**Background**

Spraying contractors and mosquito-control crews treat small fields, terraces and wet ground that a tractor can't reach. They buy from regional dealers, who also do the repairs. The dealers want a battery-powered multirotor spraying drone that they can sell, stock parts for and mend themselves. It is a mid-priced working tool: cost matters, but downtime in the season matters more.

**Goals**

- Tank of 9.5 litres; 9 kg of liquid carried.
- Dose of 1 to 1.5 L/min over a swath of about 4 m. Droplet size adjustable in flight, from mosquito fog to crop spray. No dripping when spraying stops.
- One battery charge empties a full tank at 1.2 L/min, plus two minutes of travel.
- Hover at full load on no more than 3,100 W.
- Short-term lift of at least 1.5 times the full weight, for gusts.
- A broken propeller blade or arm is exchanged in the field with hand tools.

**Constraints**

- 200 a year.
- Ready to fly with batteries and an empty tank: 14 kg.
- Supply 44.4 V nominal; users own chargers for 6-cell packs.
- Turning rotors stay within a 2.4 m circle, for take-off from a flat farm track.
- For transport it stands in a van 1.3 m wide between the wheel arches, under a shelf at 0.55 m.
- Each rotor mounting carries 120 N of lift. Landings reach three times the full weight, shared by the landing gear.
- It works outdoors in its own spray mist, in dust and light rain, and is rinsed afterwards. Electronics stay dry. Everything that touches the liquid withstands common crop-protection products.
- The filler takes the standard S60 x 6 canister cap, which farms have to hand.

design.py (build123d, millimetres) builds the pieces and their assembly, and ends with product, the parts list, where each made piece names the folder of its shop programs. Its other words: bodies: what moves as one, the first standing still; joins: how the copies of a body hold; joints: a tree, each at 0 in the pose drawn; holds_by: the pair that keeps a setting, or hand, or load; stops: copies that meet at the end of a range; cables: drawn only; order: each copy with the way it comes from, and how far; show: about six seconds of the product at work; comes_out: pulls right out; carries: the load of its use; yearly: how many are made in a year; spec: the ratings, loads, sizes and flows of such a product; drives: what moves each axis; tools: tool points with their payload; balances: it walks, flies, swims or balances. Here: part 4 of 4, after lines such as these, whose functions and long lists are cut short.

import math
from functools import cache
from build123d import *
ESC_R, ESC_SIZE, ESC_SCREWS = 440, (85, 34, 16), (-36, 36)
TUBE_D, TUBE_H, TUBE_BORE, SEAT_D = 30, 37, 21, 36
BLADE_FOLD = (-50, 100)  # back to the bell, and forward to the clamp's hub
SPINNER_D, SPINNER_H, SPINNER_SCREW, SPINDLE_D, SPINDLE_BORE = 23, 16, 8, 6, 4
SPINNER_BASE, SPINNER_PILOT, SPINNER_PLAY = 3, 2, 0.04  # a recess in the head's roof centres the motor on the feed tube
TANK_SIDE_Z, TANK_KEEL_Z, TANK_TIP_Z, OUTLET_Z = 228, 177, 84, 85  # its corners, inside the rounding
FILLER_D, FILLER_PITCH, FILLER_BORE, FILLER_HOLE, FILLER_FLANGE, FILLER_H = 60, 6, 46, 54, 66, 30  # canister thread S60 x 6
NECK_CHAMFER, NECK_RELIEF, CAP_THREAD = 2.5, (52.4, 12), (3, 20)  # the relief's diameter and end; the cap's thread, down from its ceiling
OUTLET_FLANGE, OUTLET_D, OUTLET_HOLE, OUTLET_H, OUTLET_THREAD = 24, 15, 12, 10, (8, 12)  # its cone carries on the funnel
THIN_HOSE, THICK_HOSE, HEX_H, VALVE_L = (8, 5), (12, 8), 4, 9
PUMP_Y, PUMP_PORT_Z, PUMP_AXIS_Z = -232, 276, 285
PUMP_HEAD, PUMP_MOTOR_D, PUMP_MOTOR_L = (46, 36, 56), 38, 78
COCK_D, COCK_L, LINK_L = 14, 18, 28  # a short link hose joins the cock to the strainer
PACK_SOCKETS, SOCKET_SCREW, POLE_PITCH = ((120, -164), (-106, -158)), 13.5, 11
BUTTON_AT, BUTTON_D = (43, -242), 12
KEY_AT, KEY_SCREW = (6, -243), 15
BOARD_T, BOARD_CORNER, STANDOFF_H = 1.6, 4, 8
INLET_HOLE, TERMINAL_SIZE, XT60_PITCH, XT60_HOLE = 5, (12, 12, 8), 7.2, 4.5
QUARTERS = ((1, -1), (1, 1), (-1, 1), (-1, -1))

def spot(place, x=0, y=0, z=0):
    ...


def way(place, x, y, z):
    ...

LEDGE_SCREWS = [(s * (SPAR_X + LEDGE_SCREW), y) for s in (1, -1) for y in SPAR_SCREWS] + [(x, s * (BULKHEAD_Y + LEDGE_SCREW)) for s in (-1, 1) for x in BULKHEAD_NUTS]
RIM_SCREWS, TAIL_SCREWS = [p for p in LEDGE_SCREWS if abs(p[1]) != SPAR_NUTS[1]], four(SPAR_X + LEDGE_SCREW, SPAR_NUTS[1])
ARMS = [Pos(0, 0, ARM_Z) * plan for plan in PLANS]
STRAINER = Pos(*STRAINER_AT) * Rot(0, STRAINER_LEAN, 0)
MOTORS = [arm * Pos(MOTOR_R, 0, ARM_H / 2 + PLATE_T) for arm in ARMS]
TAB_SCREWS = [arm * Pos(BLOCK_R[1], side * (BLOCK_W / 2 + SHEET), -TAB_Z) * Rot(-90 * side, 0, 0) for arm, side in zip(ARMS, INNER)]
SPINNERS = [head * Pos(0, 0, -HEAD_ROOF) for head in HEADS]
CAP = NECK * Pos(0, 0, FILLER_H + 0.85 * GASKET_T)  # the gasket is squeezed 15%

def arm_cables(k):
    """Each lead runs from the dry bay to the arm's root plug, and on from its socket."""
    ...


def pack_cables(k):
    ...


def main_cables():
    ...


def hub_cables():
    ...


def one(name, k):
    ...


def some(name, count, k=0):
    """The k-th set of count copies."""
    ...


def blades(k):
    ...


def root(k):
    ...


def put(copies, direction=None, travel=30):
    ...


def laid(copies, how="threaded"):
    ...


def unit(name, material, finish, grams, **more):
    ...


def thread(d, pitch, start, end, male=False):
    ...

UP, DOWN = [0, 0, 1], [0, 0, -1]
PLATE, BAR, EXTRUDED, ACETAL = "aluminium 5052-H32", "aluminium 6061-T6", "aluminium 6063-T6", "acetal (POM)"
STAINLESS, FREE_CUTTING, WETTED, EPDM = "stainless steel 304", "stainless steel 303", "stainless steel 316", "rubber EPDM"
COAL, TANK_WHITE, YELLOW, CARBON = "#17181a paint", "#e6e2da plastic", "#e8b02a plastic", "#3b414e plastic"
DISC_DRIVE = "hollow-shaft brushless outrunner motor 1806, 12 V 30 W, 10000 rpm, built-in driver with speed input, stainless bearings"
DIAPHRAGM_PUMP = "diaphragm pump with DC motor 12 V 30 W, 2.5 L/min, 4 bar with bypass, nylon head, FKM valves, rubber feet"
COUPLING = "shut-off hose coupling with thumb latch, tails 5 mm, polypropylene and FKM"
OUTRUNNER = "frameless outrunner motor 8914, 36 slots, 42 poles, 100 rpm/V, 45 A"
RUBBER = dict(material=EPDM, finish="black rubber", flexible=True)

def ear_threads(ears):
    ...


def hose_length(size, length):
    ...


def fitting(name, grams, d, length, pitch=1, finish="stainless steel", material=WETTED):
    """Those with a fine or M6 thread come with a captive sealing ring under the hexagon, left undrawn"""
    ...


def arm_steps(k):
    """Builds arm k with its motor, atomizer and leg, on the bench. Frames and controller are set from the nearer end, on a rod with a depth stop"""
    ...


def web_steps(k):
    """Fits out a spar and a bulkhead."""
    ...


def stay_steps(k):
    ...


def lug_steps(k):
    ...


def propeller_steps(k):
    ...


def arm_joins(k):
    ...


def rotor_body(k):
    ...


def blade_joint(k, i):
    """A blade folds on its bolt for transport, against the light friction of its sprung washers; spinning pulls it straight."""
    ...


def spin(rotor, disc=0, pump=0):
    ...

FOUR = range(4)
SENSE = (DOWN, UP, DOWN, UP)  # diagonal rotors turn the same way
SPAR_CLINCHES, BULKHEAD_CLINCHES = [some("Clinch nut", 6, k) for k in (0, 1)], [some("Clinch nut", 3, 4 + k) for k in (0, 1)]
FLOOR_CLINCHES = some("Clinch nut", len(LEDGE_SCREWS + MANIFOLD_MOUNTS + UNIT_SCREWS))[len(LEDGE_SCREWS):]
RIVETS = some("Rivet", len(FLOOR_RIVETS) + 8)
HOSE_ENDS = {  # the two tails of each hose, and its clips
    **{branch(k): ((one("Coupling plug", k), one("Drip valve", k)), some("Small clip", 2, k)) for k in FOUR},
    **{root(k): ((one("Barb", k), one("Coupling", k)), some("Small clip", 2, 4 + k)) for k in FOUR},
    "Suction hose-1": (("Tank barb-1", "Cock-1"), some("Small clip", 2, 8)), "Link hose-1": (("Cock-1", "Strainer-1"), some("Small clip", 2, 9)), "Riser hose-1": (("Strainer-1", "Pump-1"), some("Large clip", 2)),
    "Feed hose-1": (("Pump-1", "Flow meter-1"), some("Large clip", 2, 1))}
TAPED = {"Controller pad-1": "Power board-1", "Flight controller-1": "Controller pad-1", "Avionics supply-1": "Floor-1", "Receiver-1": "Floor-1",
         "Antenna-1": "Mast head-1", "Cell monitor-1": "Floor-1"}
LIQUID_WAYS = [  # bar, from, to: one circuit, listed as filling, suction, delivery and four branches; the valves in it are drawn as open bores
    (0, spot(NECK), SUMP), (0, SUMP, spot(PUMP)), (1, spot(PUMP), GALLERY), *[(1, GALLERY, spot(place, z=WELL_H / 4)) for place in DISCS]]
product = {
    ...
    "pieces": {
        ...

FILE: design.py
        "Standoff": unit("hexagon standoff M3 x 8, female-female, 5.5 across flats, brass", "brass", "brass", 1.4,
                         threads=[thread(3, 0.5, (0, 0, z), (0, 0, STANDOFF_H / 2)) for z in (0, STANDOFF_H)]),
        "Stator": unit(OUTRUNNER, "electrical steel M270-35A", "copper", 290),
        "Magnet ring": unit(OUTRUNNER, "steel", COAL, 150),
        "Blade CW": unit("carbon propeller blade 30 x 9 inch, clockwise", "carbon fibre", CARBON, 58),
        "Blade CCW": unit("carbon propeller blade 30 x 9 inch, anticlockwise", "carbon fibre", CARBON, 58),
        "Speed controller": unit("brushless speed controller 12S 60 A, potted, with lamp output", "aluminium", "dark grey paint", 70,
                                 threads=[thread(3, 0.5, (x, 0, 0), (x, 0, 6)) for x in ESC_SCREWS]),
        "Tip lamp": unit("LED navigation lamp 12 V 1 W, amber", "PC", "#7a3c1e plastic", 6),
        "Foot": unit("angled tube plug 25 x 15 x 1.5", "LDPE", "black plastic", 3),
        "Disc motor": unit(DISC_DRIVE, "aluminium", "black paint", 13, threads=[thread(2, 0.4, (s * SPINNER_SCREW, 0, 0), (s * SPINNER_SCREW, 0, -SPINNER_BASE)) for s in (-1, 1)]),
        "Disc rotor": unit(DISC_DRIVE, STAINLESS, "black paint", 10),
        "Pump": unit(DIAPHRAGM_PUMP, "PA6-GF30", "black plastic", 180),
        "Pump rotor": unit(DIAPHRAGM_PUMP, "steel", "steel", 60),
        "Strainer": unit("inline strainer, 50 mesh, tails 5 and 8 mm", "PP", "black plastic", 9),
        "Cock": unit("inline stopcock with lever, tails 5 mm, polypropylene and PTFE", "PP", "grey plastic", 4),
        "Barb": fitting("hose tail M6 x 10 with sealing ring, hose 5 mm, stainless", 5, 6, 10),
        "Tank barb": fitting("hose tail M8 x 12, hose 5 mm, stainless", 9, *OUTLET_THREAD, 1.25),
        "Outlet ring": {"bought": "ORING 8x1.5", "material": "rubber FKM"},
        "Flow meter": fitting("turbine flow meter 0.3 to 3 L/min, 5 V pulse output, M10x1 with sealing ring, hose 8 mm", 18, 10, 10, 1, "black plastic", ACETAL),
        "Drip valve": fitting("anti-drip check valve M6 with sealing ring, hose 5 mm, opens at 0.3 bar, 0.9 mm orifice, stainless and FKM", 7, 6, 7, 1, "blackened steel"),
        "Coupling": unit(COUPLING, "PP", "grey plastic", 5), "Coupling plug": unit(COUPLING, "PP", "grey plastic", 2),
        "Cap": unit("canister cap S60 x 6 (DIN 61), with a 6 mm vent hole", "HDPE", "white plastic", 24,
                    threads=[thread(FILLER_D, FILLER_PITCH, (0, 0, -CAP_THREAD[1]), (0, 0, -CAP_THREAD[0]))]),
        "Vent valve": {"bought": "duckbill vent valve for a 6 mm hole, 3 mm panel, EPDM", **RUBBER},
        "Suction hose": hose_length(THIN_HOSE, 305), "Link hose": hose_length(THIN_HOSE, LINK_L), "Riser hose": hose_length(THICK_HOSE, 145), "Feed hose": hose_length(THICK_HOSE, 355),
        "Root hose A": hose_length(THIN_HOSE, 320), "Root hose B": hose_length(THIN_HOSE, 320),
        "Branch hose A": hose_length(THIN_HOSE, 615), "Branch hose B": hose_length(THIN_HOSE, 615),
        "Small clip": unit("spring-band hose clip 8 mm, stainless", STAINLESS, "stainless steel", 0.7, flexible=True),
        "Large clip": unit("spring-band hose clip 12 mm, stainless", STAINLESS, "stainless steel", 1, flexible=True),
        "Hose grommet": {"bought": "rubber grommet for a 12 mm hole, 12 x 8, 1.2 mm panel", **RUBBER},
        "Branch grommet": {"bought": "rubber grommet for a 20 mm hole, 20 x 15, 1 mm panel", **RUBBER},
        # In the dry bay's walls the gaps between the leads are closed with neutral silicone
        "Wire grommet": {"bought": "split rubber grommet for a 12 mm hole, 12 x 4, 1.2 mm panel", **RUBBER},
        "Lead grommet": {"bought": "split rubber grommet for a 12 mm hole, 12 x 6, 1 mm panel", **RUBBER},
        "Loom grommet": {"bought": "split rubber grommet for a 20 mm hole, 20 x 14, 1 mm panel", **RUBBER},
        "Bung": {"bought": "rubber grommet, blind, for a 12 mm hole, 12 x 8, 1.5 mm panel", **RUBBER},
        "Blanking plug": {"bought": "rubber grommet, blind, for a 6 mm hole, 6 x 4, 1.5 mm panel", **RUBBER, "finish": "#cdbfb0 plastic"},
        "Phase sleeve": {"bought": "rubber cable bush for a 13 mm hole, 11 bore", **RUBBER}, "Head sleeve": {"bought": "split rubber cable bush for a 9 mm hole, 4 bore", **RUBBER},
        "Hatch seal": unit("closed-cell EPDM foam tape 5 x 1.5, self-adhesive, 1000 long", "foam", "black rubber", 1.2, flexible=True),
        "Bay vent": unit("self-adhesive pressure vent 16 mm, for an 8 mm hole, oil- and water-repellent mesh, 150 rayl", "PET", "white plastic", 0.1),
        "Pack": unit("lithium polymer battery pack 6S 22.2 V 16 Ah 15C, padded, with balance lead", "PVC", "#1558d0 plastic", 2000),
        "Main fuse": unit("bolt-down fuse 100 A 58 V, slow, in its covered holder", "PA6", "black plastic", 35),
        "Current sensor": unit("Hall current sensor 200 A, 5 V, 12 mm aperture", "PA6", "blue plastic", 16),
        "Board terminal": unit("board screw terminal M6, 200 A, tinned brass", "brass", "tin", 8, threads=[thread(6, 1, (0, 0, TERMINAL_SIZE[2]), (0, 0, 1))]),
        "Ring lug": unit("bare ring terminal 10 mm2, M6", "copper, tinned", "tin", 3.6),
        "Pack strap": unit("hook-and-loop strap 25 x 400", "fabric", "black plastic", 8, flexible=True),
        "Pack socket": unit("XT90 panel socket, right-angled, with potted 8 AWG leads, 90 A, 180 A peak", "PA6", YELLOW, 15, threads=ear_threads(SOCKET_SCREW)),
        "Pack plug": unit("XT90 plug, 90 A, 180 A peak", "PA6", YELLOW, 8),
        "Key socket": unit("isolator panel socket with potted 8 AWG leads, 90 A, 180 A peak", "PA6", "#2a7be0 plastic", 15, threads=ear_threads(KEY_SCREW)),
        "Arming key": unit("anti-spark loop key switch, 90 A, 180 A peak", "PA6", YELLOW, 10),
        "Arm socket": unit("XT60 board socket, 60 A", "PA6", YELLOW, 3), "Arm plug": unit("XT60 plug, 60 A", "PA6", YELLOW, 4),
        "Root socket": unit("sealed inline socket, 2 x 60 A and 5 x 5 A", "PA6", "black plastic", 7), "Root plug": unit("sealed inline plug, 2 x 60 A and 5 x 5 A", "PA6", "black plastic", 7),
        "Disc socket": unit("sealed inline socket, 3 x 5 A", "PA6", "black plastic", 1), "Disc plug": unit("sealed inline plug, 3 x 5 A", "PA6", "black plastic", 1),
        "Safety button": unit("sealed panel push button 12 mm, momentary, flush, 2 A", STAINLESS, "stainless steel", 5,
                              threads=[thread(BUTTON_D, 0.75, (0, 0, 0), (0, 0, -10), True)]),
        "Button nut": unit("panel nut M12x0.75, 14 across flats", "brass", "nickel", 1, threads=[thread(BUTTON_D, 0.75, (0, 0, 0), (0, 0, 2))]),
        "Balance socket": unit("deck socket for a 6S balance plug, with rubber hood and potted 7-core lead", "PA6", "black plastic", 6),
        "Cell monitor": unit("cell voltage monitor 2 x 6S, inputs isolated from each other and from the serial output", "ABS", "white plastic", 20),
        "Flight controller": unit("flight controller 5 V 3 W with two supply inlets, gyroscopes, accelerometers and barometer", "aluminium", "dark grey paint", 70),
        "Power module": unit("DC-DC power module, 60 V in, 12 V 25 A and 5 V 3 A out, cooled through its base", "aluminium", "black paint", 120),
        "Avionics supply": unit("DC-DC module, 60 V in, 5 V 3 A out", "aluminium", "black paint", 18),
        "Receiver": unit("radio receiver 2.4 GHz, 5 V", "ABS", "black plastic", 15),
        "Aerial": unit("stub aerial 2.4 GHz, bulkhead M6", "ABS", "black plastic", 6, threads=[thread(6, 1, (0, 0, 0), (0, 0, 6), True)]),
        "Antenna": unit("satellite receiver with compass, 5 V", "ABS", "#dfe0ea plastic", 35),
        "Status lamp": unit("LED status lamp 5 V 1 W, three colours", "PC", "white plastic", 5),
    },
    "bodies": {
        "frame": ["Floor-1"],
        **{f"rotor {k + 1}": rotor_body(k) for k in FOUR},
        **{f"blade {2 * k + i + 1}": [blade] for k in FOUR for i, blade in enumerate(blades(k))},
        **{f"disc {k + 1}": [one(name, k) for name in ("Disc rotor", "Disc cone", "Disc", "Disc circlip")] + some("Disc screw", 3, k) for k in FOUR},
        "pump": ["Pump rotor-1"], "cap": ["Cap-1", "Cap gasket-1", "Vent valve-1"],
    },
    "joins": [
        *[join for k in FOUR for join in arm_joins(k)],
        *[[nut, one(web, k), "press"] for web, nuts in (("Spar", SPAR_CLINCHES), ("Bulkhead", BULKHEAD_CLINCHES)) for k in (0, 1) for nut in nuts[k]],
        *[[nut, "Floor-1", "press"] for nut in FLOOR_CLINCHES], *[[name, "Hatch-1", "press"] for name in some("Tray standoff", 8)],
        *[[web, "Floor-1", "glue"] for web in some("Spar", 2) + some("Bulkhead", 2)],  # bedded in polyurethane sealant, which also fills their corners, and riveted
        *[["Hatch seal-1", web, "glue"] for web in some("Spar", 2) + some("Bulkhead", 2)],
        ["Bay vent-1", "Floor-1", "glue"],  # by its own acrylic adhesive
        *[[name, "Power board-1", "solder"] for name in some("Board terminal", 2)],
        ["Filler neck-1", "Tank-1", "weld"], ["Tank outlet-1", "Tank-1", "weld"],  # spin welds
        *[[name, tail, "press"] for name, (tails, _) in HOSE_ENDS.items() for tail in tails],  # pushed over a bead by hand
        *[[clip, name, "clamp"] for name, (_, clips) in HOSE_ENDS.items() for clip in clips],
        ["Cap gasket-1", "Cap-1", "press"],  # sprung into the recess by hand
        *[[name, "Deck-1", "glue"] for name in some("Balance socket", 2)], ["Status lamp-1", "Deck-1", "glue"], ["Mast-1", "Mast foot-1", "glue"], ["Mast head-1", "Mast-1", "glue"],
        *[[one("Pack pad", k), one("Pack tray", k), "glue"] for k in (0, 1)],
        *[[name, seat, "glue"] for name, seat in TAPED.items()],  # double-sided foam tape, which peels off
        *[[one("Pack strap", k), one("Pack", k // 2), "tie"] for k in FOUR],  # drawn tight, and closed by hook and loop
        *[[one("Pack plug", k), one("Pack socket", k), "press"] for k in (0, 1)], ["Arming key-1", "Key socket-1", "press"],  # plugged by hand
    ],
    "joints": [
        *[{"name": f"rotor {k + 1}", "type": "hinge", "on": "frame", "moves": f"rotor {k + 1}", "at": list(spot(MOTORS[k], z=TUBE_H / 2)), "axis": SENSE[k]} for k in FOUR],
        *[blade_joint(k, i) for k in FOUR for i in (0, 1)],
        *[{"name": f"disc {k + 1}", "type": "hinge", "on": "frame", "moves": f"disc {k + 1}", "at": list(spot(SPINNERS[k], z=-SPINNER_H / 2)), "axis": SENSE[k]} for k in FOUR],
        {"name": "pump", "type": "hinge", "on": "frame", "moves": "pump", "at": [0, PUMP_Y + PUMP_MOTOR_L, PUMP_AXIS_Z], "axis": [0, 1, 0]},
        {"name": "cap", "type": "screw", "on": "frame", "moves": "cap", "at": list(spot(CAP)), "axis": UP, "pitch": FILLER_PITCH, "range": [0, 360 * (FILLER_H - NECK_RELIEF[1]) / FILLER_PITCH],
         "comes_out": True, "holds_by": ["Cap gasket-1", "Filler neck-1"]},
    ],
    "stops": [{"joint": f"blade {2 * k + i + 1}", "at": end, "between": [blade, one(stop, k)]}
              for k in FOUR for i, blade in enumerate(blades(k)) for end, stop in zip(BLADE_FOLD, ("Bell", "Blade clamp"))],
    "drives": [
        # 100 rpm/V is 0.095 N m/A: 26 A rated, 42 A peak, 4400 rpm
        *[{"joint": f"rotor {k + 1}", "by": [one("Stator", k), one("Magnet ring", k)], "rated": 2.5, "peak": 4, "speed": 26400} for k in FOUR],
        *[{"joint": f"disc {k + 1}", "by": [one("Disc motor", k), one("Disc rotor", k)], "rated": 0.015, "peak": 0.028, "speed": 60000} for k in FOUR],
        {"joint": "pump", "by": ["Pump-1", "Pump rotor-1"], "rated": 0.07, "peak": 0.15, "speed": 18000},
    ],
    "tools": [{"on": "Tank-1", "at": [0, 0, TANK_SIDE_Z], "payload_kg": 9}],
    "carries": [{"on": ["Tank-1"], "newtons": 90}],
    # 44.4 V: two packs in series -> XT90 sockets -> 100 A slow fuse -> power board, and back through the current sensor. The arming key is the series link: pulled, it cuts every drive.
    #   The packs give 70 A hovering and 88 A at the rotors' rated torque. The flight controller holds them to the plugs' 90 A, and to 170 A for five seconds.
    #   The packs have no cut-off of their own, which would drop the aircraft: the cell monitor reports every cell, and the flight controller lands when the weakest reaches 3.5 V, or the two packs 42 V.
    #   It also keeps below 5 m over take-off and 6 m/s, inside a fence 30 m from people (1.2 m more for each metre they stand below take-off), and stops all rotors within 0.5 s of one failing.
    #   Each XT60 feeds a speed controller through the arm's root plug (12 AWG, 42 A peak); it drives three phases and the tip lamp. The controllers read back-EMF. There are no mechanical brakes: when a rotor fails, the controllers brake the others electrically.
    # 5 V, 3 A, twice: power board's 2 A fuse -> avionics supply -> flight controller; the power module's 5 V is its stand-by. Either alone keeps it flying,
    #   and with it receiver, satellite antenna, current sensor and status lamp.
    # 12 V, 25 A: power board's 10 A fuse (7.8 A at the module's full load) -> power module -> spray board; 12.5 A by the nameplates, 20.3 A with every motor at its peak.
    #   The module's 10 W of loss go through heat paste into the floor. A 6.3 A fuse and a MOSFET feed the pump (5.4 A peak); each disc has its own 4 A fuse (3.7 A peak).
    # Signals: flight controller -> four speed controllers, and dose and disc speed -> spray board -> the discs' drivers; flow meter -> spray board and flight controller;
    #   power board's divider, current sensor and safety button -> flight controller; balance leads -> cell monitor -> flight controller.
    # The small plugs in the dry bay, the bullet plugs in the phases and the ties along the leads are left undrawn
    "cables": [*[cable for k in FOUR for cable in arm_cables(k)], *pack_cables(0), *pack_cables(1), *main_cables(), *hub_cables()],
    "order": [
        *[step for k in FOUR for step in arm_steps(k)], *web_steps(0), *web_steps(1),
        {"group": "tank", "steps": [
            put("Tank-1"), put(some("Tank boss", 4) + ["Filler neck-1"], UP), put("Tank outlet-1", DOWN), put(some("Tank insert", 4), UP),
            put("Outlet ring-1", DOWN), put("Tank barb-1", DOWN)]},
        {"group": "manifold", "steps": [
            put("Manifold-1"), put("Flow meter-1", [1, 0, 0]), *[put(one("Barb", k), [0, QUARTERS[k][1], 0]) for k in FOUR]]},
        {"group": "power board", "steps": [
            put("Power board-1"), put(some("Arm socket", 4) + some("Board terminal", 2), UP), put("Controller pad-1", UP), put("Flight controller-1", UP)]},
        {"group": "deck", "steps": [
            put("Deck-1"), put(some("Arm block", 8, 1), DOWN), put(some("Block screw", 16, 1) + ["Wire grommet-7"], UP),
            put(some("Pack socket", 2) + some("Balance socket", 2) + ["Key socket-1", "Mast foot-1", "Safety button-1"], UP), put(some("Deck screw", 8) + ["Button nut-1"], DOWN, 75),
            put("Mast-1", UP, 90), put("Mast head-1", UP), put("Antenna-1", UP), put("Status lamp-1", [0, -1, 0])]},
        {"group": "hatch", "steps": [
            put("Hatch-1"), put(some("Tray standoff", 8), DOWN), put(some("Pack tray", 2), UP), put(some("Tray screw", 8), UP), put(some("Pack pad", 2), UP)]},
        {"group": "cap", "steps": [put("Cap-1"), put("Cap gasket-1", DOWN), put("Vent valve-1", UP)]},
        put("Floor-1"), put(some("Pump nut", 4) + FLOOR_CLINCHES[:2], UP), put(FLOOR_CLINCHES[2:], DOWN), put(some("Branch grommet", 4) + ["Lead grommet-3"], UP),
        put(some("Arm block", 8) + some("Hub post", 4) + some("Standoff", 8), UP), put(some("Block screw", 16) + some("Post screw", 4) + some("Board screw", 8), DOWN),
        *[put(f"@{web} {n}", UP, 70) for web in ("spar", "bulkhead") for n in (1, 2)], *[put(one("Spar screw", k), way(TAB_SCREWS[k], 0, 0, 1), 12) for k in FOUR],
        put(RIVETS[:-8], DOWN), put(RIVETS[-8:-4], [1, 0, 0]), put(RIVETS[-4:], [-1, 0, 0]),
        put("Bay vent-1", UP, 70), put("Aerial-1", DOWN), put("Aerial nut-1", UP), put("@manifold", DOWN), put(some("Manifold screw", 2), DOWN),
        put(["Pump-1", "Pump rotor-1"], DOWN), put(some("Pump screw", 4), DOWN, 70),
        *[laid(root(k)) for k in FOUR], laid("Feed hose-1"), *[put(one("Coupling", k), way(ARMS[k], 1, 0, 0), 120) for k in FOUR],
        laid(some("Small clip", 8, 1) + some("Large clip", 2, 1), "opened"),
        # An arm is coupled and plugged while it is still outside, and the slack goes back in ahead of it
        *[put(f"@arm {k + 1}", way(ARMS[k], 1, 0, 0), 120) for k in FOUR], *[put(one("Root plug", k), way(ARMS[k], -1, 0, 0), 10) for k in FOUR],
        put("@tank", DOWN, 60), put(some("Tank screw", 4), UP, 70),
        laid("Riser hose-1"), put("Strainer-1", way(STRAINER, 0, 0, -1)), put("Link hose-1", way(STRAINER, 0, 0, -1)), put("Cock-1", way(STRAINER, 0, 0, -1)),
        laid("Suction hose-1"), laid(some("Small clip", 4, 4) + some("Large clip", 2), "opened"),
        put("@power board", UP, 70), put(["Spray board-1", "Power module-1", "Avionics supply-1", "Receiver-1", "Main fuse-1", "Current sensor-1", "Cell monitor-1"], UP, 70),
        put(some("Board screw", 8, 1) + some("Unit screw", 6), UP, 70), put(some("Arm plug", 4), UP),
        put("@deck", UP, 80), put(some("Post screw", 4, 1) + some("Rim screw", len(LEDGE_SCREWS))[len(RIM_SCREWS):], UP), put(some("Root strap", 4), UP),
        put(some("Ring lug", 2), UP, 60), put(some("Terminal screw", 2), UP, 60),
        *[step for k in FOUR for step in stay_steps(k)],
        *[put(one("Stay lug", k), DOWN) for k in FOUR], put(some("Root bolt", 8), UP, 85), put(some("Root nut", 4), DOWN),
        *[step for k in FOUR for step in lug_steps(k)],
        put("Hatch seal-1", UP), put("@hatch", UP), put(some("Rim screw", len(RIM_SCREWS)), UP), put("@cap", UP),
        *[step for k in FOUR for step in propeller_steps(k)],
        put(some("Pack", 2), UP), laid(some("Pack strap", 4), "tied"), put(some("Pack plug", 2), [0, 1, 0], 8), put("Arming key-1", UP),
    ],
    "show": [
        {"move": spin(360), "seconds": 1.5},
        {"move": spin(1800, 1440), "seconds": 1.5, "steady": True},
        {"move": spin(4680, 5760, 2160), "seconds": 3, "steady": True},
    ],
    "spec": {
        "grams": 14000,
        "volts": 44.4, "watts": 3100,
        "loads": [{"on": one("Motor plate", k), "newtons": 120, "way": UP} for k in FOUR],
        "flows": [{"of": "water", "bar": bar, "in": list(start), "out": list(end), "bore": 2} for bar, start, end in LIQUID_WAYS],
    },
}
